Police and army bomb disposal teams need a tracked robot that one operator drives by radio to a suspect object. It must look the object over, lift or open it, and if need be fire a disruptor at it. The robot works in trains, narrow doorways and rubble, in rain and wet grit. Two people carry it from the van. The team already owns BB-2590 batteries and accessories that clamp to MIL-STD-1913 rails, and the robot must take both.

A stop must cut the firing supply and all motion but the main camera's, and the arm must then hold its load. The operator must still be able to look round from the robot. Batteries are changed in the field, with gloves and without tools.

| Need | Target or limit |
|---|---|
| Yearly volume | 50 |
| Mass, ready to run | 65 kg at most |
| Gap it drives through, arm folded | 550 mm |
| Arm's reach from its root joint | 1,500 mm at least |
| Payload at full reach, straight ahead | 5 kg |
| Payload close in, hanging from the gripper | 13.6 kg |
| Grip force | 200 N |
| Speed on the flat | 1.2 m/s at least |
| Slope | 30° |
| Running time on one set of batteries | 4 h |
| Height of the main camera's view | 800 mm at least |
| Battery | 127 x 112 x 62 mm, 28.8 V, 294 Wh, socket on a 112 x 62 face |
| Accessory rail | 21.2 mm wide |
| Firing circuits | two, each with its own safe/arm lock |
| Build cost | €60,000 at most |

# The design

**What a long arm does to a narrow robot**

The 5 kg at full reach sets most of the design. I make the upper arm 662 mm, the forearm 612 mm and the hand 480 mm from wrist axis to finger tips, 1,754 mm in all. The load sits in the pads, 1,739 mm from the shoulder, and gives 5 × 9.81 × 1.739 = 85 Nm. I estimate another 75 Nm for the arm itself, so the shoulder must hold about 160 Nm.

That load also tips the robot. The shoulder lies 57 mm ahead of the line where the tracks last touch the floor. About that line, load and arm give some 168 Nm. The hull, at an estimated 38.4 kg centred 0.275 m behind it, resists with 104 Nm. A longer hull would cure this at the price of mass and of room to turn. I use two flippers that swing down to the floor and move the support line 346 mm forward. They then carry (168 − 104) / 0.346 = 185 N, at 289 mm from their axis: 53 Nm, against a rated 110.

Flippers on the hull would need two drives, or a shaft through the nose, where lamp and camera sit. I put them on the turret instead. One shaft and one gearmotor serve both, in the same milled housing that carries the shoulder. The motor's 120 Nm pass through gears of 30 and 40 teeth, which makes 160 Nm. A clutch slips at that value when a flipper is struck, and an encoder ring on the clutch's hub, which is pinned to the shaft, keeps the angle known afterwards.

**Where the batteries go**

Four hours on two packs would leave 588 / 4 = 147 W on average, and radios, computer and cameras already take 2.9 A × 28.8 V = 84 W. Three packs give 220 W, so 136 W remain for the motors.

Stood on edge, three packs abreast would fit between the side plates (3 × 62 = 186 mm in 214). They would have to come out through the deck, though, under the arm and through its seal. I lay them crosswise in a row. The outer two reach through windows in the side plates into boxes inside the track loops. Each box comes off with two captive thumb screws, and the middle pack slides out the same way.

**Hull and tracks**

The hull is a screwed box: 7 mm side plates and a 3 mm floor of 7075, with nose, tail and an 8 mm deck milled from 6061. Castings would need patterns for 50 hulls a year, and welding would soften the heat-treated plates and pull the seats of drives and axles out of line. Side boxes, camera housings and the firing unit's case are sintered PA12, because no injection mould pays at this volume. The track does need a mould: its rubber is pressed and cured round two aramid plies.

A 400 W gearmotor drives each sprocket at 160 rpm. At the cords' radius of 83.6 mm that is 1.40 m/s. The rated 22 Nm pull 263 N a side, 526 N together; a 57.5 kg robot on 30° needs 282 N. Nine prongs on each of the sprocket's two discs run between the belt's staggered lugs, and an HDPE skid carries the lower run between the wheels.

**The arm's joints**

Linear actuators are cheap and strong, but one lever can't swing a joint through half a turn. I want 220° at the shoulder and 340° at the elbow, so that the arm both folds flat and stretches out. Each joint is therefore a hollow drum with a frameless motor, planetary reducer, brake, encoders and servo board in line.

Five joints, each sized for its own load, would mean five motors and boards to buy and test. The cost limit decides for two sizes: large for yaw, shoulder and elbow, small for wrist pitch and roll. The elbow is stronger than it needs to be as a result.

- Shoulder: 0.27 Nm × 1000 × 0.65 efficiency = 175 Nm, rated 170, against 160.
- Elbow: 0.27 × 800 × 0.65 = 140 Nm, rated 130. The payload takes 53 of it.
- Wrist pitch: 0.065 × 750 × 0.65 = 31.7 Nm, rated 31. The payload takes 49 N × 0.465 m = 23 Nm and the hand about 7. This is the tightest joint. A level hand with 13.6 kg would put 62 Nm on it, so that load has to hang.
- Yaw: its bearing takes the overturning moment, about 190 Nm with the shoulder's offset. It is a crossed roller bearing of 70 x 86 mm, against 40 x 56 mm at shoulder and elbow.

At shoulder and elbow the reducer's steel case is itself the 68 mm drum. It holds the output bearing and seats the link, which leaves room for eight planets of module 1. These reducers are built to order.

The link's eye slides over the drum's narrower part, 58 mm across, behind the 68 mm collar. Four screws keep it there, and three keys take the torque. The upper arm is 54 mm tube of 6061, bonded and pinned to milled 7075 ends. Its wall is thinnest where the ends are bored to 51.3 mm: 160 Nm over a section modulus of 2,840 mm³ gives 56 MPa. The cable holes lie in the full 1.5 mm wall, with 3,160 mm³. Even a sudden stop's 246 Nm, tripled at their edges, gives 234 MPa there, below the tube's yield of about 275 MPa. The arm leans 70 mm sideways up to a fixed bend and 92 mm back after it, and the hand folds into that hollow.

**Grip, firing and sight**

A lead screw moves a crosshead, and links swing two fingers. With the fingers shut, 1,000 N per link line acts on a lever of about 18.0 mm, and the pads are 73 mm from the pivot: about 247 N. The lever is longest when they are half open, and never shorter than when they are shut. At a friction coefficient of 0.2 the pins take some 1.8 mm of the lever, which leaves (18.0 − 1.8) × 1,000 / 73 = 222 N. A lever of 14.9 mm would open each finger by 90° instead of 83°, but its 204 N would leave only 4 N for friction. The screw locks itself, so the grip outlasts a power cut. Holding 13.6 kg by friction on two pads needs a coefficient of 133 / 400 = 0.33, which wet, gritty rubber may not give. So a load this heavy must hang by a handle that the fingers close under.

The firing receiver hangs under the upper arm. Each of its two channels passes a key switch on the way to its own pair of posts on the forearm. The zoom camera stands on a mast, with its lens 950 mm up.

**Cables and the stop**

One supply and data cable runs from board to board through the hollow joints, with slip rings at yaw and roll. At shoulder, elbow and wrist pitch, a groove in the barrel and a channel in the eye let the link slide on over a cable that is already laid. Without them these joints would have to be wired blind.

A contactor feeds tracks, arm and firing receiver. The stop button, main switch and a link watchdog sit in series with its coil. When the stop button or the watchdog opens it, the brakes close by their springs, while the radio and the cameras on hull and mast stay live on another branch. The wrist camera goes dark with the arm. The shoulder's brake holds 0.16 × 1000 = 160 Nm by ratio alone, and the reducer's friction adds to that. The 160 Nm only equal the load, like the wrist's 0.04 × 750 = 30 Nm. At 65% efficiency, though, just 160 × 0.65 / 1000 = 0.104 Nm reach the shoulder's brake and 30 × 0.65 / 750 = 0.026 Nm the wrist's, so both hold half as much again. Stronger brakes would strain the reducers: a sudden stop can already put 160 / 0.65 = 246 Nm on the shoulder's.

**Building it**

Nose and tail go onto the floor, and the side plates, already fitted with their drives and lower axles, close the box from both sides. Power board and computer go in on a tray, followed by the deck on its cord seal. The joint drums are built on the bench, all but their boards and caps, before they meet the links. A hatch reaches power board and computer later, and a drive carrier draws out with its shaft to free a track motor.

**Check against the brief**

- Mass: met. My budget is 50 kg; adding up the pieces gives nearer 57.5.
- Carrying by two: 29 kg each. The tail has a handle, but the front only a 46 x 20 mm slot in each side plate, too small for a hand. Straps or a handle must be added there.
- Gap: met at 476 mm with the turret facing ahead and the folded arm lifted a few degrees to clear the radios, from the right flipper's screw heads to the action camera on the left of the mast.
- Reach: met, 1,754 mm.
- 5 kg at full reach: to be tested; the sums leave little to spare at shoulder and wrist. The arm's 75 Nm and the hand's 7 must first be worked out from their pieces.
- 13.6 kg close in, hanging: to be tested.
- Grip: 247 N before friction in the links and an estimated 222 N after it, on the motor's peak; to be tested.
- Speed: met at the motors' rated 28 V, 1.40 m/s. The 1.2 needs 24 V, so nearly empty packs are to be tried.
- Slope: the pull is there; track grip and balance are to be tested. So is rubble, with 30 mm under the belly.
- Four hours: 220 W on average; to be tested on a real task.
- Camera height: met, 950 mm.
- Batteries, tool-free change, accessory rails (21.2 mm wide), two locked firing circuits: met. Changing packs in gloves is to be tested.
- Disruptor: the hand's rails can take one, but its recoil isn't worked out. The team must name the model, for a check of wrist and force sensor (40 Nm).
- Stop: met by the circuit; holding the full load is to be tested.
- Rain and grit: lip seals, cord seals and gaskets guard hull, joints and camera head. The firing unit's lid and the gripper's palms have no gasket, and their cables pass through open holes, so all of these are closed with soft sealant, like the hull's seams; to be tested.
- Cost: not costed. Two joint sizes, printed plastics and a hull without castings serve it, but a priced parts list must be held against the €60,000 before release.

Two weak spots remain. The slim reducers are unproven. Scaling by size, I estimate 200 Nm for the 68 mm type, which covers the rated 170 but not the 260 Nm that the motor could give at 8 A. The servo board therefore holds the shoulder to 200 Nm, 40 above its load. It can't limit the 246 Nm of a sudden stop, which exceed my estimate. The teeth themselves should bear them: shared evenly by the last stage's eight planets, they put about 270 MPa on the tooth roots, which is modest for case-hardened steel. Each type must still pass a bench test with such stops before release, and needs wider gears or a larger case if it fails. To the side, the narrow tracks resist only about 108 Nm, so the computer limits the reach there.

The missing hold at the front, the recoil, the price and the reducers' bench tests hold up the release.

design.py (build123d, millimetres) builds the pieces and their assembly, and ends with product, the parts list, where each made piece names the folder of its shop programs. Its other words: bodies: what moves as one, the first standing still; joins: how the copies of a body hold; joints: a tree, each at 0 in the pose drawn; stops: copies that meet at the end of a range; loops: pins that close a linkage; couples: gears, screws, belts and cables; rolls: how it runs on the floor; cables: drawn only; order: each copy with the way it comes from, and how far; show: about six seconds of the product at work; along: threaded on before the wire is fixed; carries: the load of its use; yearly: how many are made in a year; spec: the ratings, loads, sizes and flows of such a product; drives: what moves each axis; tools: tool points with their payload; tolerances: datums, sizes and fits that matter, by piece. Part 1 of 6:

FILE: design.py
"""Tracked bomb disposal robot: hull on two tracks, yawing turret with flippers, folding arm, camera mast.

The nose points to -y and the robot's left to +x. Turret pieces have x ahead, y to the left and z up.
"""

import math
from collections import defaultdict
from contextlib import contextmanager
from functools import cache
from types import SimpleNamespace

from build123d import *


# ---- Hull
HULL_X, WALL_X, SKIN_X, SILL_X, LEDGE_X = 114, 107, 111.5, 94, 91.5  # side plate: outside, inside, pocket floor, the floor's ledge, the deck's
NOSE_Y, NOSE_BACK, TAIL_FRONT, TAIL_Y = -340, -268, 332, 370
BELLY_Z, LEDGE_H, DECK_Z, DECK_TOP = 33, 8, 201, 209
LEDGE_BOSS, LEDGE_SPAN = 18, 70  # a ledge's full thickness round a screw; the shortest span that is thinned
CHIN, CREASE_Z, BROW_Z, BROW_Y = (-283, BELLY_Z), 98, 163, -312
SKIRT, SKIRT_Z = (348, BELLY_Z), 85
SHEET, FLOOR_T, KEEPER_T, TRAY_T, PLATE_T, SHELF_T = 3.04, 3.04, 2.28, 1.9, 7.94, 4.76
DECK_X, DECK_FRONT, SEAM_X = 104.5, -310, 99.5
HATCH_AT, HATCH_SIZE, HATCH_WAY, HATCH_PITCH = (0, 102), (180, 222), (134, 188), 210  # over the electronics
CORD_D, GROOVE_W, GROOVE_H = 2.5, 3.7, 1.95  # sealing cord, squeezed by 22%
DECK_SEAL, HATCH_SEAL = (188, 628, 6, (0, 40)), (145, 197, 12, HATCH_AT)  # centre lines
DECK_SCREWS = [(s * SEAM_X, y) for s in (1, -1) for y in (-245, -185, -125, 10, 145, 280)] + [(x, y) for x in (50, -50) for y in (-282, 362)]
FLOOR_SCREWS = [(s * SEAM_X, y) for s in (1, -1) for y in range(-250, 311, 80)] + [(x, y) for x in (50, -50) for y in (-275, 340)]
NOSE_SCREWS = [(-278, 100), (-326, 120), (-280, 134), (-292, 179)]
TAIL_SCREWS = [(342, 62), (356, 110), (342, 176)]
FINS_Y, FIN_PITCH, FINS, FIN_Z = 28, 8, 20, (72, 182)
HANDLE = (-275, 236)
TAIL_HANDLE = [(s * 80, 100) for s in (1, -1)]
FENDER_X, FENDER_R, FENDER_CORNER = 200, 5, 8
FENDER = [(-350, 240), (-315, 257), (-218, 257), (-175, 228), (160, 228), (205, 241), (320, 241), (350, 224)]  # underside
FENDER_SCREWS = [(first + k * pitch, z) for first, pitch, count, z in ((-305, 25, 4, 257), (-150, 40, 8, 228), (225, 25, 4, 241)) for k in range(count)]
LAMP_Z, LAMP_SCREWS = 138, [(s * 33, 138 + t * 20) for s in (1, -1) for t in (1, -1)]
NOSE_CAMERA_Z, RIDGE_Z, RIDGE_SLOPE, PORTS = 186, 206, 38, [(s * 92, 148) for s in (1, -1)]
KNOB_X, STOP_AT, VENT_AT = 76, (-60, 160), (-60, 115)  # stop button and vent
CAMERA_RIM, PORT_DEPTH, SMALL_PORT = (40, 35, 2), 3, (52, 164)
GUARD_D, GUARD_H, GUARD_WALL, GUARD_GAP = 56, 17, 2, 38
BOX_AT, BOX_L, BOX_H, BOX_W, BOX_WALL, BOX_LUG = (-90, 100), 185, 105, 78, 3, 104
PACK, PACK_VOLTS = (127, 112, 62), 28.8  # BB-2590 battery, lying with its 112 x 62 top and socket aft
PACK_FACE, PACK_SOCKET, PAD_T = HULL_X + BOX_W - BOX_WALL - PACK[1], 35, 25  # inner end of an outer pack; its socket off the middle; foam between the packs
PACK_TOP, PACK_PLUG, PLUG_WAY, PACK_FLARE = BOX_AT[0] + PACK[0] / 2, (26, 9), (30, 11), 2.5  # a plug and its way, across and high; lead-in a side
BOX_LUG_T, GASKET_T, GASKET_GAP, GASKET_W = 8, 3, 2, 6  # the lugs seat when the foam is squeezed by a third
BOX_THREAD, BOX_INSERT, LUG_SLEEVE = 6, (10, 12), (9, 12)  # a box's thumb screws; their inserts and sleeves, across and long
LEAD_ROOM, LINER_T = 20, 2  # over a plug's way, where its leads turn; the tunnel's lip that keeps them off the side plate
TUNNEL_SCREWS = [(s * 60, BOX_AT[0] + t * 58) for s in (1, -1) for t in (1, -1)]
AMP_AT, AMP_PITCH = (100, 130), (100, 60)
TRAY_Y, TRAY_Z, MOUNT_PITCH = 114, 48, (140, 200)
POWER_Y, POWER_SIZE, POWER_PITCH, BOARD_T = 60, (124, 108), (114, 98), 1.6
SOCKETS = {"right pack": (-32, -47), "middle pack": (0, -47), "left pack": (32, -47), "contactor": (0, -4), "right track": (-46, 9), "left track": (46, 9),
           "arm": (-22, 17), "switch": (-56, 25), "lamp": (-56, 38), "coil": (56, 25), "main switch": (56, 38), "arm data": (-22, 26), "data": (4, 40),
           "stop button": (-42, 48), "computer": (-20, 48), "video": (4, 48), "head": (22, 48), "radio": (40, 48)}  # on the power board
COMPUTER_Y, COMPUTER_PITCH = 176, (114, 32)
SWITCH_AT, CONTACTOR_AT, UNIT_PITCH = (-45, -218), (52, -218), 40
RAIL_L, RAIL_PITCH, RAIL_SCREW = 100, 10, 30
RAIL_SECTION = [(-7.8, 0), (7.8, 0), (7.8, 3.2), (10.6, 6), (10.6, 6.6), (7.8, 9.4), (-7.8, 9.4), (-10.6, 6.6), (-10.6, 6), (-7.8, 3.2)]  # MIL-STD-1913
DECK_RAILS = [(s * 80, y) for s in (1, -1) for y in (-60, 50, 160)]
SHELF_AT, SHELF_SCREWS = (0, 305), [(80, 263), (-80, 263), (-80, 340)]
RADIO_AT, VIDEO_AT, POST_AT, POST_H, RADIO_PITCH = (68, 312), (8, 312), (-62, 292), 145, 44
GLANDS = [(x, 226) for x in (58, 33, 8)]

# ---- Running gear
TRACK_X, TRACK_W, BELT_T, CLEAT_H, CLEATS = 160, 80, 6, 10, 58
LUG_H, LUG_IN, LUG_OUT, LUG_WAY = 12, 17, 30, 13
LUG_SECTION = [(2, -10), (2, 10), (-LUG_H, 5), (-LUG_H, -5)]
PLY_AT, PLY_T, PLY_W = 1.6, 1, 38  # two plies of cords, one from each edge, lie where the lugs' pitch is the prongs'
SPROCKET, SPROCKET_R, DISC_T, PRONGS, PRONG_L, PRONG_W, PRONG_T = (284, 98), 82, 7, 9, 12.5, 37, 7
UPPER_IDLER, LOWER_IDLER, IDLER_R = (-325, 162), (-275, 62), 46
IDLER_X, IDLER_SPAN, END_PLAY = 146, 46, 0.3  # inner face; over both bearings; on the axle
DISC_IN, DISC_OUT, HUB_X = 129, 191, 168
INNER_CIRCLE, OUTER_CIRCLE, DRIVE_CIRCLE = 70, 44, 74
KEY = (6, 11.8)  # DIN 6885 keyway in a bore of 18: width, and reach from the axis
CARRIER_X, DRIVE_BEARINGS, DRIVE_KEYS = 120, (112, 144), (94, 181)
AXLE_D, AXLE_SEAT, AXLE_FLANGE, AXLE_CIRCLE = 22, 5, (48, 5.5), 36
SLIDE_T, SLIDE_W, SLIDE_END, SLIDE_SCREWS, JACK_AT, JACK_PITCH, JACK_L = 12, 30, 124, (66, 100), (-182, 170), 22, 50
TAKE_UP, SLACKEN = 16, 12  # the slide's travel: 23 mm more belt and 17 less
TONGUE, TONGUE_W, TONGUE_H = (30, 100), 16, 2.5  # guides the slide in the side plate
SKID_POSTS = [(-200, 50), (60, 54), (100, 54), (188, 50)]
POST_FOOT, POST_SPIGOT = 28, (12, 3)  # an M8 screw keeps the foot shut to 65 Nm; half the robot at 3 g gives 39

# ---- Turret and flippers
YAW_Y, YAW_Z, BASE_D, BASE_TOP, BASE_CIRCLE, BASE_PILOT = -185, 214, 108, 26, 97, 80
SLEW, SLEW_Z, SLEW_SHOULDERS, YAW_SEAL = (70, 86, 8), 10, (75, 81), (70, 78, 5)  # the bearing that takes the arm's 190 Nm of overturning
BASE_FOOT, BASE_BORE, YAW_RING, YAW_RING_FLANGE, YAW_RING_CIRCLE = -15.5, 12, (35, 55), (56, 3), 47  # the slip ring that hangs under the base
LEAD_TUBE, LEAD_TUBE_SEAT = 6, 10  # turns that ring's rotor with the turret, and takes its two 2.3 mm and four 0.8 mm cores up
LEAD_STOCK = (6.35, 0.7)  # the drawn tube that it is ground from
LEAD_BORE = LEAD_STOCK[0] - 2 * LEAD_STOCK[1]
FLIPPER_AT, SHOULDER_AT = (147, 350), (147, 446)
MODULE, TEETH, PINION_TEETH, BACKLASH, GEAR_W, GEAR_SLOPE, GEAR_CIRCLE, MOTOR_CIRCLE = 2, 40, 30, 0.1, 20, 29, 46, 44
LOBE_PITCH, MOTOR_DOWEL_ANGLE = 80, 45  # between the gear case's two lobes; the dowel that clocks the motor on its pilot and takes its torque
PINION_BORE, PINION_SHOULDER, PINION_DISH, PINION_HEAD_ROOM = 18, 22, (26, 2), 2  # the pinion is clamped to its shaft's shoulder by a washer and an end screw
PINION_AT, LOBE_AT = [(FLIPPER_AT[0] - d * math.cos(math.radians(GEAR_SLOPE)), FLIPPER_AT[1] - d * math.sin(math.radians(GEAR_SLOPE))) for d in (MODULE * (TEETH + PINION_TEETH) / 2, LOBE_PITCH)]
SPLIT, CASE_SIDE, CASE_BACK, EAR_SIDE, GEAR_COVER, MOTOR_COVER, MOTOR_FACE = -28, 36, 30.5, 8, -56, 69, -20
FLIPPER_BEARINGS, FLIPPER_SEALS, CLUTCH_PIN, SHAFT_BORE = (-63, 10), (-72, 43), -1, 15.875
CLUTCH_ROOM, CLUTCH_HUB, SHAFT_LAND = (74, 8), 44, 24.94  # the shaft's lands stay under the bearings' bore when plated
LIGHTENING, LIGHTENING_CIRCLE = (10.5, 22), 62  # blind holes round the left flipper bearing, clear of the encoder
READER_ANGLE, READER_SCREWS, READER_T, READER_GAP, CODE_RING = 180 + GEAR_SLOPE, (33.5, 26), 3.6, 0.6, (60, 2)  # the flippers' encoder, behind the clutch
CASE_SCREWS, EAR_SCREWS = [(37, 272), (37, 351), (128.5, 301)], [(155, 409), (147, 472), (62, 385)]
CASE_DOWELS = [(93, 363), (172, 446)]
COVER_SCREWS, PLATE_SCREWS = [(37, 275), (37, 349), (104, 279), (104, 345)], [(77, 334), (67, 302)]
EAR_ROOM = [(44, 324, 5), (56, 333, 5), (80, 352, 6), (80, 371, 8), (104, 374, 6), (122, 393, 30), (146, 397, 6), (146, 420), SHOULDER_AT, (129, 446), (107, 405, 20), (74, 394, 6), (69, 376, 8), (46, 370, 6)]
FLIPPER_HUB, FLIPPER_SIDE, FLIPPER_PIN, FLIPPER_CIRCLE, SHAFT_END = 100, 207, 127, 34, 145
CHORD = 10
FLIPPER_RIM = [(0, 14), (190, -44, 25), (404, -272, 42), (328, -349, 95), (232, -349, 120), (154, -322, 16), (266, -240, 45), (163, -94, 12), (-12, -40, 14)]
FLIPPER_STRUTS = [((40, -4), (80, -63)), ((116, -27), (160, -88)), ((163, -90), (244, -110)), ((240, -106), (268, -208)), ((258, -210), (338, -209)), ((262, -208), (366, -302)), ((266, -208), (274, -344))]

# ---- Arm
UPPER_ARM, KNEE, SPLAY, RETURN, KNEE_R, KNEE_LAP = 662, 360, 11, 17, 165, 60
FOREARM, UPPER_D, FORE_D, TUBE_WALL, KNUCKLE_WALL = 612, 53.975, 50.8, 1.5, 4
TUBE_SEAT, SPIGOT_L, BOND = 56, 50, 0.3  # every spigot is machined, for a glue line of 0.15
UPPER_BORE, FORE_BORE = 51.3, FORE_D - 2 * TUBE_WALL  # the upper arm's tubes are bored at their ends
SHOULDER_CROSS, LUG_CROSS = 49, 40  # where the tube's axis crosses the joint's
LUG_R, LUG_SEAT, PIN_ANGLE, LUG_PIN, KNEE_PIN = 30, 32, 25, 28, 40  # both tubes are bonded, and pinned at each end
PILOT, FLANGE_T, FLANGE_D, FLANGE_L, FLANGE_SCREW, ELBOW_SCREW, SOCKET_D = 1.5, 10, 40, 14.5, 9, 5.5, 48
BANDS, BAND_W, BAND_SCREW, BAND_GAP, BAND_EAR, BAND_TONGUE = (72, 222), 14, 35, 5.5, 8, 3.5
UNIT_SCREWS, UNIT_W, ARMING_AT = [(48, -62), (150, -50), (180, -84), (280, -68)], 40, [(145, -72), (235, -72)]
RECEIVER_AT, RECEIVER, FEED_LEAD, FIRING_LEAD = (90, -65), (70, 30, 27), 116, 209
SWITCH_SEAT, SWITCH_FLATS, SWITCH_BODY, SWITCH_LUGS = 5, 10.8, 22, 27  # a key switch: its collar on the lid, across its flats, and its lengths behind the flange
POSTS_AT, FORE_BANDS, POST_PITCH, BLOCK_TOP = 510, (100, 452), 23, FORE_D / 2 + 14
TERMINALS = [((k - 1.5) * POST_PITCH, 0) for k in range(4)]
ARM_PAD, FORE_PAD = (20, 4.5), (494, 60)  # the rubbing strips' section; the forearm's place and length
BLOCK_WALL, LUG_T, LUG_TAB = 3, 0.8, 8  # the block's roof, and the ring lugs under it
HAND_OFFSET, SENSOR_AT, FRAME_AT, FRAME_END, FRAME_H, FRAME_W, PALM_T = 45.5, 120, 148, 305, 90, 32, 6
SENSOR_CIRCLE, FRAME_SCREWS = 26, [(s * 15.6, t * 9) for s in (1, -1) for t in (1, -1)]
PALM_SCREWS = [(x, s * 40) for x in (158, 226, 298) for s in (1, -1)]
GRIP_FACE, GRIP_CIRCLE, GRIP_BOARD = 295, 20, 186
FINGER_AT, FINGER_CRANK, FINGER_W, FINGER_L = (392, 42), (-17, -19.2), 24, 88
FINGER_KNEE, FINGER_HEEL, GRIP_PAD = (34, -12), 58, (28, 3)
CROSSHEAD_AT, CROSSHEAD_L, GRIP_STROKE, LINK_T, STOP_PIN = (335, 20), 14, 34, 3.42, (6, 36)
GRIP_STOP = CROSSHEAD_AT[0] + GRIP_STROKE + (CROSSHEAD_L + STOP_PIN[0]) / 2
LINK = (FINGER_AT[0] + FINGER_CRANK[0] - CROSSHEAD_AT[0], FINGER_AT[1] + FINGER_CRANK[1] - CROSSHEAD_AT[1])
HAND_RAILS, PALM_TOP = ((202, 1), (226, -1)), FRAME_W / 2 + PALM_T
WRIST_CAMERA_AT, WRIST_CAMERA_DIP, HOOD_W, HOOD_SCREWS = (360, 56), 15, 31, [(300, 50), (330, 54)]  # over the right palm, out of the fingers' plane
HOOD_Y = (FRAME_H - HOOD_W) / 2
WRIST_CAMERA_SCREWS, WRIST_CAMERA_WAY = [(262, 0), (316, 0)], (276, HOOD_Y - 7)
PIVOT_PLATE, PIVOT_SCREWS, PIVOT_PLATE_T, PIVOT_CAP = [(-26, -20, 4), (16, -12, 8), (19, 16, 9), (-10, 20, 9)], [(-14, -9), (13, -5)], 1.52, (20, 1.5)  # about a finger's pivot

# ---- Mast and head
MAST_AT, MAST_D, MAST_WALL, MAST_Z, FOOT_AT, FOOT_SQUARE = (86, 394), 31.75, 1.5, 128, (26, 158), 60
HEAD_AT, HEAD_Z, SOCKET_CIRCLE, PAN_CIRCLE, EAR_PITCH = (82, 346), 838, 46, 71, 42
YOKE_Z, YOKE_W, YOKE_D, YOKE_GAP, TILT_Z, YOKE_CIRCLE = 27, 110, 64, 68, 102, 34
ARM_SCREWS = [(s * 15, z) for s in (1, -1) for z in (56, 122)]
SPINDLE_Z, PAN_BEARING, KEEPER_D, KEEPER_CIRCLE, HEAD_HEXAGON = 13.5, (16.5, 23.5), 62, 52, 10
PAN_HEXAGON = HEAD_HEXAGON + 0.1  # the pan bearing alone centres the spindle, and retaining compound fills this play
PAN_CLIP = (23.9, 1.2)  # DIN 471: groove and thickness
TILT_SCREW = (27, HEAD_HEXAGON / 2 - 0.02 + 9.5, 0)
COVER_SIZE, COVER_Z, COVER_T, YOKE_TOP = (42, 86), 87, 2.5, 143
YOKE_PORTS, LENS_PORT = [(42, z) for z in (106, 116, 126)], (22, 2)
MAST_SLEEVE, MAST_SCREW, MAST_SHANK = 37, -40, 37.1
PAN_SEAL, TILT_SEAL, PAN_LEAD = (60, 5, 7), (18, 3, 4.5), 24.5  # V-rings: shaft, height and fitted width; the pan motor's lead
SEAL_T, SEAL_GAP = 1, 0.8  # flat gaskets, free and fitted
BEZEL_Y, BEZEL_SCREWS, LENS_Z, LIGHT_Z = -36, [(s * 28.5, z) for s in (1, -1) for z in (-26, 27)], 10, -20
WHIP_AT, PANORAMA_AT, ACTION_AT = (64, 58), (-62, 72), (84, 32)  # on the head plate
ANTENNAS = [(60, 26), (-54, 44)]

# ---- Pose
YAW, SHOULDER_DROP, ELBOW_OPEN, WRIST_DROP, HAND_ROLL, PAN = 83, 1.3, 5, 2, 28, 14


def cartridge(**sizes):
    """The stations of a joint cartridge along z, from its output face to its cap."""
    c = SimpleNamespace(**sizes)
    c.bearing_end = c.flange + c.bearing[2]
    c.thread = (c.bearing_end + 0.3, c.gear - 0.5)
    c.web = c.gear + c.reducer[1]
    c.room = c.web + 7
    c.lock = c.web + 4.5
    c.end = c.room + c.stator[1] + 4
    c.step = c.end - 7
    c.brake_z = c.end + 5
    c.board_z = c.brake_z + 15
    c.spigot = c.barrel - 3
    c.way = c.tie_circle / 2
    c.lead = c.stator[0] / 2 + 1.5
    c.middle = sum(c.eye[1:]) / 2
    return c


LARGE = cartridge(name="Large", barrel=58, collar=68, eye=(66, 30, 82), hub=40, front=10, flange=9, gear=27, seal=47, bearing=(40, 56, 8), bolt=5, circle=30, hexagon=17,
                  reducer=(54, 36), ratio=800, stator=(38, 22), rotor=23, tie=4, tie_l=45, tie_circle=45, brake=36, post_circle=42, board=52, draw=0.1, screws=12, dowel=12)
SMALL = cartridge(name="Small", barrel=46, collar=54, eye=(54, 22, 62), hub=32, front=8, flange=10, gear=23, seal=40, bearing=(25, 41, 8), bolt=4, circle=23, hexagon=13,
                  reducer=(40, 22), ratio=750, stator=(26, 15), rotor=18, tie=3, tie_l=35, tie_circle=33, brake=26, post_circle=33, board=41, nut=(35, 30), draw=0.3, screws=8, dowel=10)
LOCK_ANGLES, DOWEL_SEAT = (90, 150, 210, 270), 6.5  # the screws that hold a link's eye on its cartridge; depth of a hub's dowels
SHOULDER_RATIO = 1000
DRUM_END, CARRIER_END, CARRIER_SHOULDERS = 60, 29, (45, 51)  # shoulder and elbow: where the reducer's case meets the barrel; its planet carrier; the bearing's two shoulders
OUTPUT_CLIP, YAW_HUB = (43.1, 38.5, 1.5), (12, 30)  # snap ring SW 40: outside, groove and thickness; the yaw hub's flange and boss
NUT_PITCH, NUT_RELIEF, BACKING_BORE = 1, 1.6, 36  # a hub's fine thread, ISO 261, and its relief; the ring behind a small bearing
SLOT_W, LAY_FLOOR, LAY_WAY, WAY_SEAL = 7, 1.7, (6, 2.1), (11, 2)  # a barrel's cable slot; depth of the groove behind it; the channel in an eye's rim; the groove's seal
ROTOR_D, CABLE_TUBE, BOARD_HOLE, CAP_T, CAP_ROOM, YAW_CAP_ROOM = 12, (7.938, 0.75), 11, 3, 10, 18
KEY_ANGLES, EYE_KEY, KEY_Z, KEY_FLOOR = (60, 180, 300), (6, 4, 16), 73, 26.5  # the keys that take the torque of shoulder and elbow
EYE_KEYWAY = (EYE_KEY[0], KEY_FLOOR + EYE_KEY[1] + 0.2)
YAW_KEY_ANGLES = (60, 120, 240, 300)  # clear of the turret's cable bore; 100 Nm put 57 MPa on their flanks
ROTOR_SEAT, ROTOR_FLAT = 14, 5.4  # the shaft under its magnets; its flats from the axis
SPREADER_T, DRIVER_AT, DRIVER = 2, (0, 14.25), (5, 7, 1)  # the sink or flange under a cap; a large board's bridge chip
DRIVER_WAYS, DRIVER_SCREW, DRIVER_MOUTH = 30, 5, 10  # the circle of the tube driver's holes for the leads; its set screw's height; its grommet's seat
BUS_ANGLE, BRAKE_ANGLE, HALL_ANGLE, BRANCH_ANGLE, FIRING_ANGLE = 210, 180, 122, 56, -30  # of a servo board's sockets, and of the large one's hole for the firing cable
PLUG_Z = YAW_Z + LARGE.web + 4.5  # cable bore of the turret

# The upper arm's dogleg
KNEE_SIDE = SHOULDER_CROSS + KNEE * math.tan(math.radians(SPLAY))
ELBOW_SIDE = KNEE_SIDE - (UPPER_ARM - KNEE) * math.tan(math.radians(RETURN)) - LUG_CROSS
KNEE_CUT = KNEE_R * math.tan(math.radians(SPLAY + RETURN) / 2)
ROOT_TUBE = KNEE / math.cos(math.radians(SPLAY)) - KNEE_CUT - TUBE_SEAT
OUTER_TUBE = (UPPER_ARM - KNEE) / math.cos(math.radians(RETURN)) - KNEE_CUT - LUG_SEAT
FORE_TUBE = FOREARM - 2 * TUBE_SEAT
MAST_L = HEAD_Z - PLATE_T - 5 - MAST_Z

# ---- Metric screws: pitch, tap drill, clearance hole, cap head, key
THREAD = {2.5: (0.45, 2.05, 2.9, 4.5, 2), 3: (0.5, 2.5, 3.4, 5.5, 2.5), 4: (0.7, 3.3, 4.5, 7, 3), 5: (0.8, 4.2, 5.5, 8.5, 4), 6: (1, 5, 6.6, 10, 5), 8: (1.25, 6.8, 9, 13, 6)}
BUTTON = {2.5: (4.7, 1.4, 1.5), 3: (5.7, 1.65, 2), 4: (7.6, 2.2, 2.5), 5: (9.5, 2.75, 3), 6: (10.5, 3.3, 4), 8: (14, 4.4, 5)}
NIP, PIN_NIP, PLASTIC_NIP, RUBBER_NIP = 0.01, 0.02, 0.09, 0.2  # interference under a bearing's turning ring, of a pin, in acetal, and of a seal
PIN_PLAY, PILOT_PLAY, DRAW = 0.02, 0.06, 0.1  # of a dowel's slip hole and of a pilot; the gap that lets a ring clamp its bearing
LEAD_IN, END_FLOAT = 0.6, 0.3  # a seat's chamfer; the room behind the free one of two bearings
FLUSH, ON_ROUND = 0.1, 0.4  # how far a countersunk head lies below a flat and a round face
CHROME = 0.02  # hard chrome on the ground lands that the lip seals run on; the pieces are drawn without it

TAN, BLACK, NYLON, STEEL = "#c4a36e paint", "#1b1c1e paint", "#1d1e20 plastic", "stainless steel"
AL6061, AL7075, AL5052, ALLOY, SS303 = "aluminium 6061-T6", "aluminium 7075-T6", "aluminium 5052-H32", "alloy steel 42CrMo4", "stainless steel 303"

X, Y, Z = Vector(1, 0, 0), Vector(0, 1, 0), Vector(0, 0, 1)
ORIGIN, CUT, STANDING = [(0, 0, 0)], Mode.SUBTRACT, (Align.CENTER, Align.CENTER, Align.MIN)
PIECES = {}


# ======== Features

def made(name, material, finish, **more):
    """Lists a piece that the shop makes."""
    PIECES[name] = {"folder": name.lower().replace(" ", "_"), "material": material, "finish": finish, **more}
    return cache


def bought(name, sold_as, finish, grams, material="steel", **more):
    """Lists a unit that is sold as such."""
    PIECES[name] = {"bought": sold_as, "finish": finish, "material": material, "grams": grams, **more}
    return cache


def threads(points, way, d, depth, male=False, pitch=None):
    return [{"male": male, "d": d, "pitch": pitch or THREAD[d][0], "from": list(Vector(p)), "to": list(Vector(p) + way * depth)} for p in points]


def polar(r, angle, centre=(0, 0)):
    return centre[0] + r * math.cos(math.radians(angle)), centre[1] + r * math.sin(math.radians(angle))


def bolt_circle(d, count, start=0, centre=(0, 0)):
    return [polar(d / 2, start + 360 * k / count, centre) for k in range(count)]


def corners(pitch, centre=(0, 0)):
    return [(centre[0] + s * pitch[0] / 2, centre[1] + t * pitch[1] / 2) for s in (1, -1) for t in (1, -1)]


def pair(pitch, centre=(0, 0)):
    return [(centre[0], centre[1] + s * pitch / 2) for s in (1, -1)]


def at_x(x, points):
    return [(x, u, v) for u, v in points]


def at_y(y, points):
    return [(u, y, v) for u, v in points]


def at_z(z, points):
    return [(u, v, z) for u, v in points]


def radial(d, z, angles):
    """Points on a cylinder, each with its way toward the axis."""
    return [([(*polar(d / 2, a), z)], -Vector(*polar(1, a))) for a in angles]


def facing(points, way):
    return [Location(Plane(origin=p, z_dir=way)) for p in points]


def outline(points):
    """A polygon through (u, v) or (u, v, corner radius)."""
    with BuildSketch() as sketch:
        Polygon(*[p[:2] for p in points], align=None)
        for p in points:
            if len(p) > 2:
                fillet(sketch.vertices().sort_by_distance((*p[:2], 0))[0], p[2])
    return sketch.sketch


def panel(width, height, radius, centre=(0, 0)):
    with BuildSketch() as sketch, Locations(centre):
        RectangleRounded(width, height, radius) if radius else Rectangle(width, height)
    return sketch.sketch


def strokes(lines, width):
    """Round-ended bars between pairs of points."""
    with BuildSketch() as sketch:
        for a, b in lines:
            SlotCenterPoint((Vector(a) + Vector(b)) / 2, b, width)
    return sketch.sketch


def prism(sketch, axis, start, end, mode=Mode.ADD):
    """Extrudes a sketch along x (drawn in y, z), y (drawn in x, z) or z."""
    plane, way = {"x": (Plane.YZ, X), "y": (Plane.XZ, Y), "z": (Plane.XY, Z)}[axis]
    extrude(Pos(way * start) * (plane * sketch), amount=abs(end - start), dir=way * math.copysign(1, end - start), mode=mode)


def turned(profile, at=Location(), mode=Mode.ADD):
    """Revolves a section through (diameter, z) or (diameter, z, chamfer); a negative chamfer is a radius."""
    spots, points = [Vector(p[0] / 2, p[1]) for p in profile], []
    for k, (p, spot) in enumerate(zip(profile, spots)):
        if len(p) > 2 and p[2] > 0:
            points += [tuple(spot + (other - spot).normalized() * p[2])[:2] for other in (spots[k - 1], spots[(k + 1) % len(spots)])]
        else:
            points.append((spot.X, spot.Y, *[-r for r in p[2:]]))
    revolve(at * (Plane.XZ * outline(points)), Axis.Z.located(at), mode=mode)


def sleeve(outside, bore, start, end):
    turned([(bore, start), (outside, start), (outside, end), (bore, end)])


def pegs(points, way, d, length, mode=Mode.ADD):
    with Locations(*facing(points, way)):
        Cylinder(d / 2, length, align=STANDING, mode=mode)


def holes(points, way, d, depth):
    pegs(points, way, d, depth, CUT)


def bored(points, way, d, depth):
    """Seats with a lead-in chamfer."""
    holes(points, way, d, depth)
    with Locations(*facing(points, way)):
        Cone(d / 2 + LEAD_IN, d / 2, LEAD_IN, align=STANDING, mode=CUT)


def tapped(points, way, d, depth):
    """Blind threads, drilled two pitches deeper."""
    holes(points, way, d, depth)
    holes(points, way, THREAD[d][1], depth + 2 * THREAD[d][0])


def cleared(points, way, d, depth, counterbore=0):
    holes(points, way, THREAD[d][2], depth)
    if counterbore:
        holes(points, way, THREAD[d][3] + 0.5, counterbore)


def countersunk(points, way, d, depth, below=FLUSH):
    top, bottom = 1.12 * d + below, THREAD[d][2] / 2
    cleared(points, way, d, depth)
    with Locations(*facing(points, way)):
        Cone(top, bottom, top - bottom, align=STANDING, mode=CUT)


def seal_groove(width, height, radius, centre):
    outer, inner = [panel(width + s * GROOVE_W, height + s * GROOVE_W, radius + s * GROOVE_W / 2, centre) for s in (1, -1)]
    return outer - inner


def hexagon(across_flats):
    with BuildSketch() as sketch:
        RegularPolygon(across_flats / 2, 6, major_radius=False)
    return sketch.sketch


def keyway(width, reach):
    return panel(reach, width, 0, (reach / 2, 0))


@cache
def ring(outside, bore, length, start=0):
    with BuildPart() as part:
        sleeve(outside, bore, start, start + length)
    return part.part


def mirrored(piece, plane=Plane.YZ):
    with BuildPart() as part:
        add(piece)
        mirror(about=plane, mode=Mode.REPLACE)
    return part.part


# ======== Standard parts

@cache
def make_screw(standard, d, length):
    with BuildPart() as screw:
        shank = [(0, -length), (d, -length, 0.1 * d)]
        head, top, key = BUTTON[d]
        if standard == "ISO4762":
            head, top, key = THREAD[d][3], d, THREAD[d][4]
            turned([*shank, (d, 0), (head, 0), (head, top, 0.1 * d), (0, top)])
        elif standard == "ISO7380":
            turned([*shank, (d, 0), (head, 0), (head, 0.2 * top), (0.82 * head, 0.65 * top), (0.5 * head, top), (0, top)])
        else:
            top = 0
            turned([*shank, (d, -0.62 * d), (2.24 * d, 0), (0, 0)])
        prism(hexagon(key), "z", top, top - 0.42 * d, CUT)
    return screw.part


@cache
def make_tapping_screw():
    with BuildPart() as screw:
        turned([(0, -9.5), (0.6, -9.5), (2.9, -7.2), (2.9, 0), (5.5, 0), (5.5, 2.4, 1), (0, 2.4)])
        for size in ((3, 0.7), (0.7, 3)):
            prism(panel(*size, 0), "z", 1.1, 2.4, CUT)
    return screw.part


BEARINGS = {"6001": (12, 28, 8), "6004": (20, 42, 12), "6005": (25, 47, 12), "6801": (12, 21, 5), "6805": (25, 37, 7)}


def make_bearing(number, inner):
    bore, outside, width = BEARINGS[number]
    race = bore + 0.32 * (outside - bore)
    return ring(race, bore, width) if inner else ring(outside, race + 0.4, width)


@cache
def make_dowel(d, length):
    with BuildPart() as pin:
        turned([(0, 0), (d, 0, 0.1 * d), (d, length, 0.1 * d), (0, length)])
    return pin.part


@cache
def make_set_screw():
    with BuildPart() as screw:
        turned([(0, -4), (3, -4, 0.5), (3, 0, 0.3), (0, 0)])
        prism(hexagon(1.5), "z", 0, -2, CUT)
    return screw.part


@cache
def make_lock_nut():
    with BuildPart() as nut:
        prism(hexagon(10), "z", 0, 5.2)
        holes(ORIGIN, Z, 6, 5.2)
    return nut.part


@cache
def make_post_nut():
    with BuildPart() as nut:
        prism(hexagon(7), "z", 0, 3.2)
        holes(ORIGIN, Z, 4, 3.2)
    return nut.part


@bought("Jack screw", "set screw ISO 4026 M6 x 50, A4", STEEL, 9, "stainless steel", threads=threads(ORIGIN, Z, 6, JACK_L, True))
def make_jack_screw():
    with BuildPart() as screw:
        turned([(0, 0), (6, 0, 1), (6, JACK_L, 0.5), (0, JACK_L)])
        prism(hexagon(3), "z", JACK_L, JACK_L - 3.5, CUT)
    return screw.part


@bought("Plug", "short screw plug M10 x 6", STEEL, 3, "stainless steel", threads=threads(ORIGIN, -Z, 10, 6, True, 1.5))
def make_plug():
    with BuildPart() as plug:
        turned([(0, -6), (10, -6, 0.8), (10, 0), (0, 0)])
        prism(hexagon(5), "z", 0, -3, CUT)
    return plug.part


@cache
def make_gland():
    with BuildPart() as gland:
        prism(hexagon(15), "z", 0, 3.5)
        turned([(0, -8), (12, -8), (12, 5.5), (16.7, 5.5), (16.7, 16), (12, 22), (0, 22)])
        holes([(0, 0, -8)], Z, 6.5, 30)
    return gland.part


def lip_seal(shaft, seat, width):
    outside = seat + RUBBER_NIP
    with BuildPart() as seal:
        turned([(shaft + 1, 0), (outside, 0), (outside, width), (seat - 2, width), (seat - 2, 1.2), (shaft + 3, 1.2), (shaft + 2, width - 1), (shaft - 2 * RUBBER_NIP, width - 1)])
    return seal.part


def sealing_cord(width, height, radius, centre):
    path = panel(width, height, radius, centre).wire()
    with BuildPart() as cord:
        with BuildSketch(Plane(path @ 0, z_dir=path % 0)):
            Circle(CORD_D / 2)
        sweep(path=path)
    return cord.part


def v_ring(shaft, height, width):
    """Stretched over its shaft, with its back on z = 0; the lip is drawn into the face that it sweeps."""
    bore, lip = 0.975 * shaft, width + RUBBER_NIP
    with BuildPart() as seal:
        turned([(bore, 0), (shaft + 1.6 * height, 0), (shaft + 2 * height, 0.5 * width), (shaft + 0.7 * height, 0.5 * width), (shaft + 2.2 * height, lip - 0.5), (shaft + 2 * height, lip), (bore, 0.6 * width)])
    return seal.part


def o_ring(bore, cord):
    with BuildPart() as seal:
        Torus((bore + cord) / 2, cord / 2)
    return seal.part


PIECES.update({name: {"bought": sold_as, "finish": STEEL} for name, sold_as in {
    "Tapping screw": "TAPPING 2.9x9.5", "Lock nut": "ISO4032 M6", "Post nut": "ISO4032 M4", "Axle washer": "ISO7089 M8", "Slide washer": "ISO7089 M6", "Tray standoff": "STANDOFF M3x8",
    "Set screw": "ISO4026 M3x4", "Case dowel": "ISO2338 4x10", "Finger pin": "ISO2338 8x40", "Link pin": "ISO2338 5x30"}.items()})
for name, d, length, grams in (("Large dowel", LARGE.bolt, LARGE.dowel, 2), ("Small dowel", SMALL.bolt, SMALL.dowel, 1), ("Hub pin", 8, 35, 14), ("Clutch pin", 8, 40, 16), ("Stop pin", *STOP_PIN, 8)):
    bought(name, f"hardened dowel pin ISO 8734 {d} x {length}", "steel", grams)
PIECES["Gland"] = {"bought": "GLAND M12", "finish": NYLON}


# ======== Hull

NOSE_LINE = [(BROW_Y, DECK_Z), (NOSE_Y, BROW_Z, 12), (NOSE_Y, CREASE_Z, 16), CHIN]
TAIL_LINE = [SKIRT, (TAIL_Y, SKIRT_Z, 16), (TAIL_Y, DECK_Z)]
KNOB_AT = Vector(KNOB_X, (NOSE_Y + BROW_Y) / 2, (BROW_Z + DECK_Z) / 2)
KNOB_WAY = Vector(0, BROW_Z - DECK_Z, BROW_Y - NOSE_Y).normalized()
BOX_SCREWS = [(BOX_AT[0] + s * BOX_LUG, BOX_AT[1]) for s in (1, -1)]
SLIDE_HOLES = [(UPPER_IDLER[0] + u, UPPER_IDLER[1]) for u in SLIDE_SCREWS]
EDGE_X = (HULL_X + WALL_X) / 2


def pack_way(play):
    return panel(PACK[0] + 2 * play, PACK[2] + 2 * play, 5 + play, BOX_AT)


def plug_way(grow=0):
    return panel(2 * (PLUG_WAY[1] + grow), PLUG_WAY[0] + 2 * grow, 5 + grow, (PACK_TOP, BOX_AT[1]))


def lead_way(grow=0):
    return panel(2 * (PLUG_WAY[1] + grow), PLUG_WAY[0] + LEAD_ROOM + 2 * grow, 5 + grow, (PACK_TOP, BOX_AT[1] + LEAD_ROOM / 2))


def axle_screws(centre=(0, 0)):
    return bolt_circle(AXLE_CIRCLE, 6, 30, centre)


@made("Left side plate", AL7075, TAN)
def make_left_side_plate():
    wall = HULL_X - WALL_X
    with BuildPart() as plate:
        # The top edge carries the fender on three flats and stays under its slopes
        top = [(TAIL_Y, 210), (346, 224), (317, 241), (208, 241), (163, 228, 20), (-178, 228, 20), (-221, 257), (-312, 257), (-344, 241, 3), (-322, 216, 14)]
        prism(outline([(*NOSE_LINE[0], 5), *NOSE_LINE[1:], *TAIL_LINE[:2], *top]), "x", WALL_X, HULL_X)
        for x, z in ((SILL_X, BELLY_Z + LEDGE_H / 2), (LEDGE_X, DECK_Z - LEDGE_H / 2)):  # ledges for floor and deck
            prism(panel(TAIL_FRONT - NOSE_BACK - 0.4, LEDGE_H, 0, ((TAIL_FRONT + NOSE_BACK) / 2, z)), "x", x, WALL_X)
        for screws, z, way in ((FLOOR_SCREWS, BELLY_Z, 1), (DECK_SCREWS, DECK_Z, -1)):  # half as thick between their screws, but for those round the arm's base
            stations = [y for x, y in screws if x == SEAM_X]
            for a, b in zip(stations, stations[1:]):
                if b - a > LEDGE_SPAN:
                    prism(panel(b - a - LEDGE_BOSS, 20, 8.2, ((a + b) / 2, z + way * (LEDGE_H / 2 + 10))), "x", LEDGE_X, WALL_X, CUT)
        for size, centre in (((60, 52), (-234, 114)), ((192, 41), (-76, 160.5)), ((228, 17), (-70, 53)), ((48, 113), (212, 124.5)), ((86, 36), (284, 163)), ((56, 18), (144, 54))):  # pockets
            prism(panel(*size, 8.2, centre), "x", WALL_X, SKIN_X, CUT)
        prism(panel(560, 28, 8.2, (50, 202)), "x", HULL_X - 4, HULL_X, CUT)  # behind the upper run
        prism(pack_way(PACK_FLARE) + lead_way(LINER_T + 0.4), "x", WALL_X, HULL_X, CUT)  # window for a battery with its plug and leads
        prism(strokes([SLIDE_HOLES], 14), "x", SILL_X, WALL_X)  # boss and groove for the tension slide
        prism(strokes([[(UPPER_IDLER[0] + u, UPPER_IDLER[1]) for u in (TONGUE[0] - TAKE_UP, TONGUE[1] + SLACKEN)]], TONGUE_W + 0.1), "x", HULL_X - TONGUE_H, HULL_X, CUT)
        prism(panel(46, 20, 8.2, HANDLE), "x", WALL_X, HULL_X, CUT)
        fins = [FINS_Y + k * FIN_PITCH for k in range(FINS)]
        prism(strokes([((y, FIN_Z[0]), (y, FIN_Z[1])) for y in fins if abs(abs(y - AMP_AT[0]) - AMP_PITCH[0] / 2) > 7], 5.3), "x", HULL_X - 4, HULL_X, CUT)
        holes(at_x(HULL_X, [SPROCKET]), -X, 50, wall)
        holes(at_x(HULL_X, [LOWER_IDLER]), -X, AXLE_D, AXLE_SEAT)
        holes(at_x(HULL_X, axle_screws(LOWER_IDLER)), -X, 5, wall)
        cleared(at_x(HULL_X, bolt_circle(DRIVE_CIRCLE, 4, 45, SPROCKET)), -X, 6, wall)
        cleared(at_x(HULL_X, SKID_POSTS), -X, 8, wall)
        holes(at_x(HULL_X, SKID_POSTS), -X, *POST_SPIGOT)
        countersunk(at_x(HULL_X, NOSE_SCREWS + TAIL_SCREWS), -X, 5, wall)
        cleared(at_x(HULL_X, corners(AMP_PITCH, AMP_AT)), -X, 4, wall)
        tapped(at_x(HULL_X - TONGUE_H, SLIDE_HOLES), -X, 6, 11)
        holes(at_x(HULL_X, pair(JACK_PITCH, JACK_AT)), -X, 4, wall)
        holes(at_x(HULL_X, BOX_SCREWS), -X, BOX_INSERT[0], wall)
        holes(at_z(DECK_Z, [p for p in DECK_SCREWS if p[0] == SEAM_X]), -Z, 4, LEDGE_H)
        holes(at_z(BELLY_Z, [p for p in FLOOR_SCREWS if p[0] == SEAM_X]), Z, 4, LEDGE_H)
        tapped(at_x(EDGE_X, FENDER_SCREWS), -Z, 3, 8)
    return plate.part


@made("Right side plate", AL7075, TAN)
def make_right_side_plate():
    return mirrored(make_left_side_plate())


@made("Nose", AL6061, TAN)
def make_nose():
    flank = lambda z, *radius: (24 + (RIDGE_Z - z) * math.tan(math.radians(RIDGE_SLOPE)), z, *radius)
    ridge, above = [(WALL_X, LAMP_Z), (WALL_X, DECK_Z), flank(DECK_Z, 5), flank(RIDGE_Z, 8)], (2 * BROW_Y - NOSE_Y, 2 * DECK_Z - BROW_Z)
    with BuildPart() as brow:  # the slope on one side of the ridge round the camera, and its blend
        prism(outline([above, NOSE_LINE[1], (NOSE_Y, LAMP_Z), (NOSE_Y - 20, LAMP_Z), (NOSE_Y - 20, above[1])]), "x", 0, HULL_X)
        prism(outline([flank(LAMP_Z), (HULL_X, LAMP_Z), (HULL_X, above[1]), flank(above[1])]), "y", NOSE_Y - 20, NOSE_BACK, Mode.INTERSECT)
        fillet(brow.edges().sort_by_distance((flank(DECK_Z)[0], BROW_Y, DECK_Z))[0], 5)
    brows = [brow.part, mirrored(brow.part)]
    with BuildPart() as nose:
        prism(outline([(NOSE_Y, DECK_Z), *NOSE_LINE[2:], (NOSE_BACK, BELLY_Z), (NOSE_BACK, DECK_Z)]), "x", -WALL_X, WALL_X)
        prism(outline([*ridge, *[(-x, *rest) for x, *rest in ridge[::-1]]]), "y", NOSE_Y, BROW_Y)
        add(brows, mode=CUT)
        for low, high, floor in ((44, 191, -286), (52, 191, -293), (60, 191, -300), (68, 184, -307), (76, 184, -314), (82, 169, -319), (88, 169, -324), (94, 160, -329), (102, 160, -333)):  # stepped hollow
            prism(panel(196, high - low, 9, (0, (low + high) / 2)), "y", NOSE_BACK, floor, CUT)
        for s in (1, -1):  # beside the lamp
            prism(panel(42, 52, 9, (s * 62, 130)), "y", NOSE_BACK, NOSE_Y + 4, CUT)
        prism(panel(*CAMERA_RIM[:2], 8, (0, NOSE_CAMERA_Z)), "y", NOSE_Y, NOSE_Y - CAMERA_RIM[2])
        prism(panel(32, 28, 5, (0, NOSE_CAMERA_Z)), "y", NOSE_Y - CAMERA_RIM[2], NOSE_Y + 18, CUT)
        holes([(0, NOSE_Y + 18, NOSE_CAMERA_Z - 8)], Y, 7, 10)
        prism(panel(54, 30, 9, (0, LAMP_Z)), "y", NOSE_Y, NOSE_Y + 8, CUT)
        holes(at_y(NOSE_Y, PORTS), Y, 11, PORT_DEPTH)  # threads for accessories, closed by screws
        holes(at_y(NOSE_Y, PORTS), Y, 4, 7)
        holes(at_y(NOSE_Y, [SMALL_PORT]), Y, 5.5, PORT_DEPTH)
        holes(at_y(NOSE_Y, [p for p in LAMP_SCREWS if p[1] < LAMP_Z]), Y, 4, 7)
        tapped(at_y(NOSE_Y, [p for p in LAMP_SCREWS if p[1] > LAMP_Z]), Y, 4, 7.5)
        holes([KNOB_AT], -KNOB_WAY, 12, 21)
        for s in (1, -1):
            holes(at_x(s * WALL_X, NOSE_SCREWS), X * -s, 5, 9)
        holes(at_z(DECK_Z, [p for p in DECK_SCREWS if p[1] < NOSE_BACK]), -Z, 4, 10)
        holes(at_z(BELLY_Z, [p for p in FLOOR_SCREWS if p[1] < NOSE_BACK]), Z, 4, 15)
    return nose.part


@made("Tail", AL6061, TAN)
def make_tail():
    with BuildPart() as tail:
        prism(outline([*TAIL_LINE, (TAIL_FRONT, DECK_Z), (TAIL_FRONT, BELLY_Z)]), "x", -WALL_X, WALL_X)
        for low, high, floor in ((46, 194, 349), (53, 194, 352), (60, 186, 355), (69, 186, 358.5), (78, 186, 362)):  # stepped hollow
            prism(panel(196, high - low, 9, (0, (low + high) / 2)), "y", TAIL_FRONT, floor, CUT)
        prism(panel(106, 36, 9, (11, 100)), "y", TAIL_FRONT, TAIL_Y - 3.5, CUT)
        foot = corners((FOOT_SQUARE, FOOT_SQUARE), FOOT_AT)
        tapped(at_y(TAIL_Y, foot[::2]), -Y, 6, 12)
        holes(at_y(TAIL_Y, foot[1::2]), -Y, 6, 8)
        holes(at_y(TAIL_Y, [STOP_AT, VENT_AT]), -Y, 12, 8)
        cleared(at_y(TAIL_Y, TAIL_HANDLE), -Y, 6, 8)
        for s in (1, -1):
            holes(at_x(s * WALL_X, TAIL_SCREWS), X * -s, 5, 9)
        tapped(at_z(DECK_Z, [p for p in DECK_SCREWS if p[1] > TAIL_FRONT]), -Z, 4, 9.5)
        tapped(at_z(BELLY_Z, [p for p in FLOOR_SCREWS if p[1] > TAIL_FRONT]), Z, 4, 9)
    return tail.part


@bought("Tail handle", "bow handle 160 x 46, d 12, M6 threads, 1000 N", BLACK, 65, "aluminium", threads=threads(at_y(TAIL_Y, TAIL_HANDLE), Y, 6, 14))
def make_tail_handle():  # for the second of two who carry it
    (left, z), (right, _) = TAIL_HANDLE
    with BuildPart() as handle:
        with BuildLine(Plane.XY.offset(z)) as bow:
            FilletPolyline((left, TAIL_Y), (left, TAIL_Y + 40), (right, TAIL_Y + 40), (right, TAIL_Y), radius=16)
        with BuildSketch(Plane((left, TAIL_Y, z), z_dir=Y)):
            Circle(6)
        sweep(path=bow.wire())
        holes(at_y(TAIL_Y, TAIL_HANDLE), Y, 6, 14)
    return handle.part


@made("Floor", AL7075, TAN)
def make_floor():  # bears three times the robot's weight on one stone
    with BuildPart() as floor:
        with BuildSketch(Plane.XY.offset(BELLY_Z)), Locations((0, (CHIN[0] + SKIRT[0]) / 2)):
            RectangleRounded(2 * HULL_X, SKIRT[0] - CHIN[0], 3)
        extrude(amount=-FLOOR_T)
        countersunk(at_z(BELLY_Z - FLOOR_T, FLOOR_SCREWS + corners(MOUNT_PITCH, (0, TRAY_Y)) + pair(UNIT_PITCH, SWITCH_AT) + pair(UNIT_PITCH, CONTACTOR_AT)), Z, 4, FLOOR_T)
        cleared(at_z(BELLY_Z, TUNNEL_SCREWS), -Z, 3, FLOOR_T)
    return floor.part


DECK_RAIL_SCREWS = [p for rail in DECK_RAILS for p in pair(2 * RAIL_SCREW, rail)]

@made("Deck", AL6061, TAN)
def make_deck():
    thick, rebate = DECK_TOP - DECK_Z, DECK_TOP - SHEET
    with BuildPart() as deck:
        prism(panel(2 * DECK_X, TAIL_Y - DECK_FRONT, 4, (0, (TAIL_Y + DECK_FRONT) / 2)), "z", DECK_Z, DECK_TOP)
        for length, y in ((76, -58), (104, 294)):  # pockets, clear of the arm's base
            prism(panel(146, length, 10, (0, y)), "z", DECK_Z, DECK_TOP - 3, CUT)
        prism(seal_groove(*DECK_SEAL), "z", DECK_Z, DECK_Z + GROOVE_H, CUT)
        prism(panel(HATCH_SIZE[0] + 0.8, HATCH_SIZE[1] + 0.8, 8.4, HATCH_AT), "z", rebate, DECK_TOP, CUT)
        prism(panel(*HATCH_WAY, 8.4, HATCH_AT), "z", DECK_Z, rebate, CUT)
        prism(seal_groove(*HATCH_SEAL), "z", rebate - GROOVE_H, rebate, CUT)
        holes([(0, YAW_Y, DECK_TOP)], -Z, BASE_PILOT, thick)
        holes(at_z(DECK_TOP, bolt_circle(BASE_CIRCLE, 6, 0, (0, YAW_Y))), -Z, 6, thick)
        holes(at_z(DECK_TOP, DECK_RAIL_SCREWS + SHELF_SCREWS + pair(HATCH_PITCH, HATCH_AT)), -Z, 4, thick)
        holes(at_z(DECK_TOP, GLANDS), -Z, 12, thick)
        cleared(at_z(DECK_TOP, DECK_SCREWS), -Z, 4, thick)
    return deck.part


@made("Hatch", AL5052, TAN)
def make_hatch():  # lies flush under the four rear rails, whose screws hold it
    with BuildPart() as hatch:
        with BuildSketch(), Locations(HATCH_AT):
            RectangleRounded(*HATCH_SIZE, 8)
        extrude(amount=SHEET)
        cleared(at_z(0, [p for p in DECK_RAIL_SCREWS if p[1] > 0] + pair(HATCH_PITCH, HATCH_AT)), Z, 4, SHEET)
    return hatch.part


@bought("Deck seal", "O-ring 513 x 2.5, 50 Shore A", "black rubber", 9, "rubber EPDM")
def make_deck_seal():
    return sealing_cord(*DECK_SEAL)


@bought("Hatch seal", "O-ring 208 x 2.5, 50 Shore A", "black rubber", 4, "rubber EPDM")
def make_hatch_seal():
    return sealing_cord(*HATCH_SEAL)


def fender_section():
    """One sheet thickness above the underside's line, with the bends' inner and outer radii."""
    spots = [Vector(p) for p in FENDER]
    normals = [(b - a).normalized().rotate(Axis.Z, 90) for a, b in zip(spots, spots[1:])]
    under, over = [], []
    for spot, before, after in zip(spots, normals[:1] + normals, normals + normals[-1:]):
        turn, top = before.cross(after).Z, spot + (before + after) * (SHEET / (1 + before.dot(after)))
        under.append((spot.X, spot.Y, FENDER_R + SHEET * (turn > 0))[:3 if turn else 2])
        over.append((top.X, top.Y, FENDER_R + SHEET * (turn < 0))[:3 if turn else 2])
    return outline(under + over[::-1])


@made("Left fender", AL5052, TAN)
def make_left_fender():
    with BuildPart() as fender:
        prism(fender_section(), "x", WALL_X - 2, FENDER_X)
        fillet([edge for edge in fender.edges().filter_by(GeomType.LINE) if abs(edge.length - SHEET) < 0.001], FENDER_CORNER)
        countersunk([(EDGE_X, y, z + SHEET) for y, z in FENDER_SCREWS], -Z, 3, SHEET)
    return fender.part


@made("Right fender", AL5052, TAN)
def make_right_fender():
    return mirrored(make_left_fender())


@made("Lamp bezel", AL6061, BLACK)
def make_lamp_bezel():
    with BuildPart() as bezel:
        with BuildSketch():
            RectangleRounded(82, 56, 7)
        extrude(amount=6)
        prism(panel(60.4, 34.4, 9.2), "z", 0, 4, CUT)
        prism(panel(52, 28, 12), "z", 0, 6, CUT)
        cleared([(x, z - LAMP_Z, 0) for x, z in LAMP_SCREWS], Z, 4, 6)
    return bezel.part


@made("Lamp glass", "acrylic", "clear")
def make_lamp_glass():
    with BuildPart() as glass:
        with BuildSketch():
            RectangleRounded(60, 34, 9)
        extrude(amount=2)
    return glass.part


@bought("Lamp", "sealed twin LED lamp 12 V 6 W with a rubber-faced flange", "chrome", 45, "aluminium")
def make_lamp():
    with BuildPart() as lamp:
        prism(panel(60, 34, 9), "z", 0, 2)
        prism(panel(53, 29, 9), "z", -16, 0)
        for s in (1, -1):
            turned([(0, -4), (4, -4), (5, -7), (8, -7), (22, 2), (0, 2)], Pos(s * 11.5, 0, 0), CUT)
    return lamp.part


@bought("Drive camera", "sealed wide-angle camera 5 V 1 W", NYLON, 30, "aluminium")
def make_drive_camera():
    with BuildPart() as camera:
        prism(panel(31.6, 27.6, 5), "z", -18, -1)
        turned([(0, -1), (22, -1), (22, 2, 0.8), (17, 2), (15, 0), (0, 1)])
    return camera.part


@bought("Main switch", "sealed rotary main switch M12, 32 V 5 A", "#2c4577 plastic", 35, "PA6", threads=threads(ORIGIN, -Z, 12, 12, True, 1.5))
def make_main_switch():
    with BuildPart() as switch:
        turned([(0, -12), (12, -12), (12, 0), (30, 0), (30, 14, -3), (0, 14)])
        holes(at_z(3, bolt_circle(33, 10)), Z, 5, 11)
    return switch.part


@bought("Stop button", "latching emergency stop switch M12, turn to release, 32 V 5 A", "red plastic", 35, "PA6", threads=threads(ORIGIN, -Z, 12, 14, True, 1.5))
def make_stop_button():
    with BuildPart() as button:
        turned([(0, -14), (12, -14), (12, 0), (20, 0), (20, 6), (14, 6), (14, 11), (28, 11), (28, 19, -4), (0, 19)])
    return button.part


@made("Stop guard", AL6061, BLACK)
def make_stop_guard():  # two cheeks: the button stands 4 mm beyond them for a palm, and gloved fingers turn it free between them
    room = GUARD_D - 4 * GUARD_WALL
    with BuildPart() as guard:
        turned([(12.5, 0), (GUARD_D, 0, 0.5), (GUARD_D, GUARD_H, 0.5), (room, GUARD_H, 0.5), (room, GUARD_WALL), (12.5, GUARD_WALL)])
        prism(panel(GUARD_GAP, 2 * GUARD_D, 0), "z", GUARD_WALL + 1, GUARD_H, CUT)
    return guard.part


@bought("Vent", "membrane pressure vent M12", NYLON, 5, "PA6", threads=threads(ORIGIN, -Z, 12, 8, True, 1.5))
def make_vent():
    with BuildPart() as vent:
        prism(hexagon(16), "z", 0, 6)
        sleeve(12, 7, -8, 0)
    return vent.part


@made("Side box", "PA12", TAN)
def make_side_box():
    lugs = [(s * BOX_LUG, 0) for s in (1, -1)]
    with BuildPart() as box:
        with BuildSketch():
            RectangleRounded(BOX_L, BOX_H, 7)
        extrude(amount=BOX_W)
        fillet(box.edges().group_by(Axis.Z)[-1], 4)
        prism(panel(150, 44, 5), "z", BOX_W, BOX_W + 7)  # raised panel
        chamfer(box.edges().group_by(Axis.Z)[-1], 3)
        prism(strokes([lugs], 20), "z", 0, BOX_LUG_T)
        prism(panel(BOX_L + 1, BOX_H + 1, 7), "z", 0, GASKET_GAP, CUT)
        prism(panel(BOX_L - 2 * GASKET_W, BOX_H - 2 * GASKET_W, 3), "z", 0, BOX_LUG_T, CUT)
        prism(panel(BOX_L - 2 * BOX_WALL, BOX_H - 2 * BOX_WALL, 4), "z", BOX_LUG_T, BOX_W - BOX_WALL, CUT)
        prism(panel(142, 36, 3), "z", 0, BOX_W + 3, CUT)
        prism(panel(PACK[0] + 6, PACK[2] + 6, 8), "z", 45, BOX_W - BOX_WALL)  # collar round the battery
        prism(panel(PACK[0] + 0.8, PACK[2] + 0.8, 5), "z", 45, BOX_W - BOX_WALL, CUT)
        holes(at_z(0, lugs), Z, LUG_SLEEVE[0] - PLASTIC_NIP, BOX_LUG_T)
    return box.part


@bought("Box insert", "key-locked thread insert M6 in M10 x 12, closed end, stainless", STEEL, 5, "stainless steel",
        threads=threads(ORIGIN, -Z, *BOX_INSERT, True, 1.5) + threads(ORIGIN, -Z, BOX_THREAD, BOX_INSERT[1] - 1.5))
def make_box_insert():  # takes the wear of the daily change of packs
    outside, length = BOX_INSERT
    with BuildPart() as insert:
        turned([(0, -length), (outside, -length, 0.8), (outside, 0), (0, 0)])
        holes(ORIGIN, -Z, BOX_THREAD, length - 1.5)
    return insert.part


@bought("Lug sleeve", "knurled ferrule 9 x 12 with flange, for a captive M6 screw, stainless", STEEL, 6, "stainless steel")
def make_lug_sleeve():  # bears on the insert, so that the screw doesn't squeeze the plastic
    outside, length = LUG_SLEEVE
    with BuildPart() as ferrule:
        turned([(0, 0), (outside, 0, 0.3), (outside, BOX_LUG_T), (14, BOX_LUG_T), (14, length, 0.5), (0, length)])
        cleared(ORIGIN, Z, BOX_THREAD, length - 2.5)
        holes(ORIGIN, Z, BOX_THREAD + 0.1, length)  # two turns of thread that keep the loose screw
    return ferrule.part


@bought("Box screw", "captive thumb screw M6 x 20, stainless, with a fluted knob", NYLON, 12, "stainless steel", threads=threads([(0, 0, 1 - LUG_SLEEVE[1])], -Z, BOX_THREAD, 9, True))
def make_box_screw():  # turned by hand, without threadlocker
    waist, tip = 1 - LUG_SLEEVE[1], -8 - LUG_SLEEVE[1]
    with BuildPart() as screw:
        turned([(0, tip), (BOX_THREAD, tip, 0.6), (BOX_THREAD, waist), (4.6, waist), (4.6, 0), (12, 0), (12, 6), (20, 6), (20, 16, 1), (0, 16)])
        holes(at_z(6, bolt_circle(23, 8)), Z, 5, 10)
    return screw.part


@made("Box gasket", "foam", "black rubber")
def make_box_gasket():  # closed cells
    with BuildPart() as gasket:
        with BuildSketch():
            RectangleRounded(BOX_L, BOX_H, 7)
            RectangleRounded(BOX_L - 2 * GASKET_W, BOX_H - 2 * GASKET_W, 3, mode=CUT)
        extrude(amount=GASKET_T)
    return gasket.part


@bought("Battery", "BB-2590 lithium-ion battery 28.8 V 294 Wh with protection and thermistor", "#4d5240 plastic", 1400, "ABS")
def make_battery():
    with BuildPart() as pack:
        prism(panel(PACK[0], PACK[2], 5), "z", 0, PACK[1])
        holes([(PACK[0] / 2, 0, PACK[1] / 2 + PACK_SOCKET)], -X, 20, 6)
    return pack.part


@bought("Pack plug", "moulded six-pin right-angle plug, 18 A", "black rubber", 15, "rubber CR")
def make_pack_plug():
    with BuildPart() as plug:
        turned([(0, -6), (20 + RUBBER_NIP, -6, 0.6), (20 + RUBBER_NIP, 0), (PACK_PLUG[0], 0), (*PACK_PLUG, 1), (0, PACK_PLUG[1])])
    return plug.part


@made("Pack pad", "foam", "black rubber")
def make_pack_pad():  # keeps the packs apart and pressed into the side boxes
    with BuildPart() as pad:
        with BuildSketch():
            RectangleRounded(PACK[0], PACK[2], 5)
        extrude(amount=PAD_T)
    return pad.part
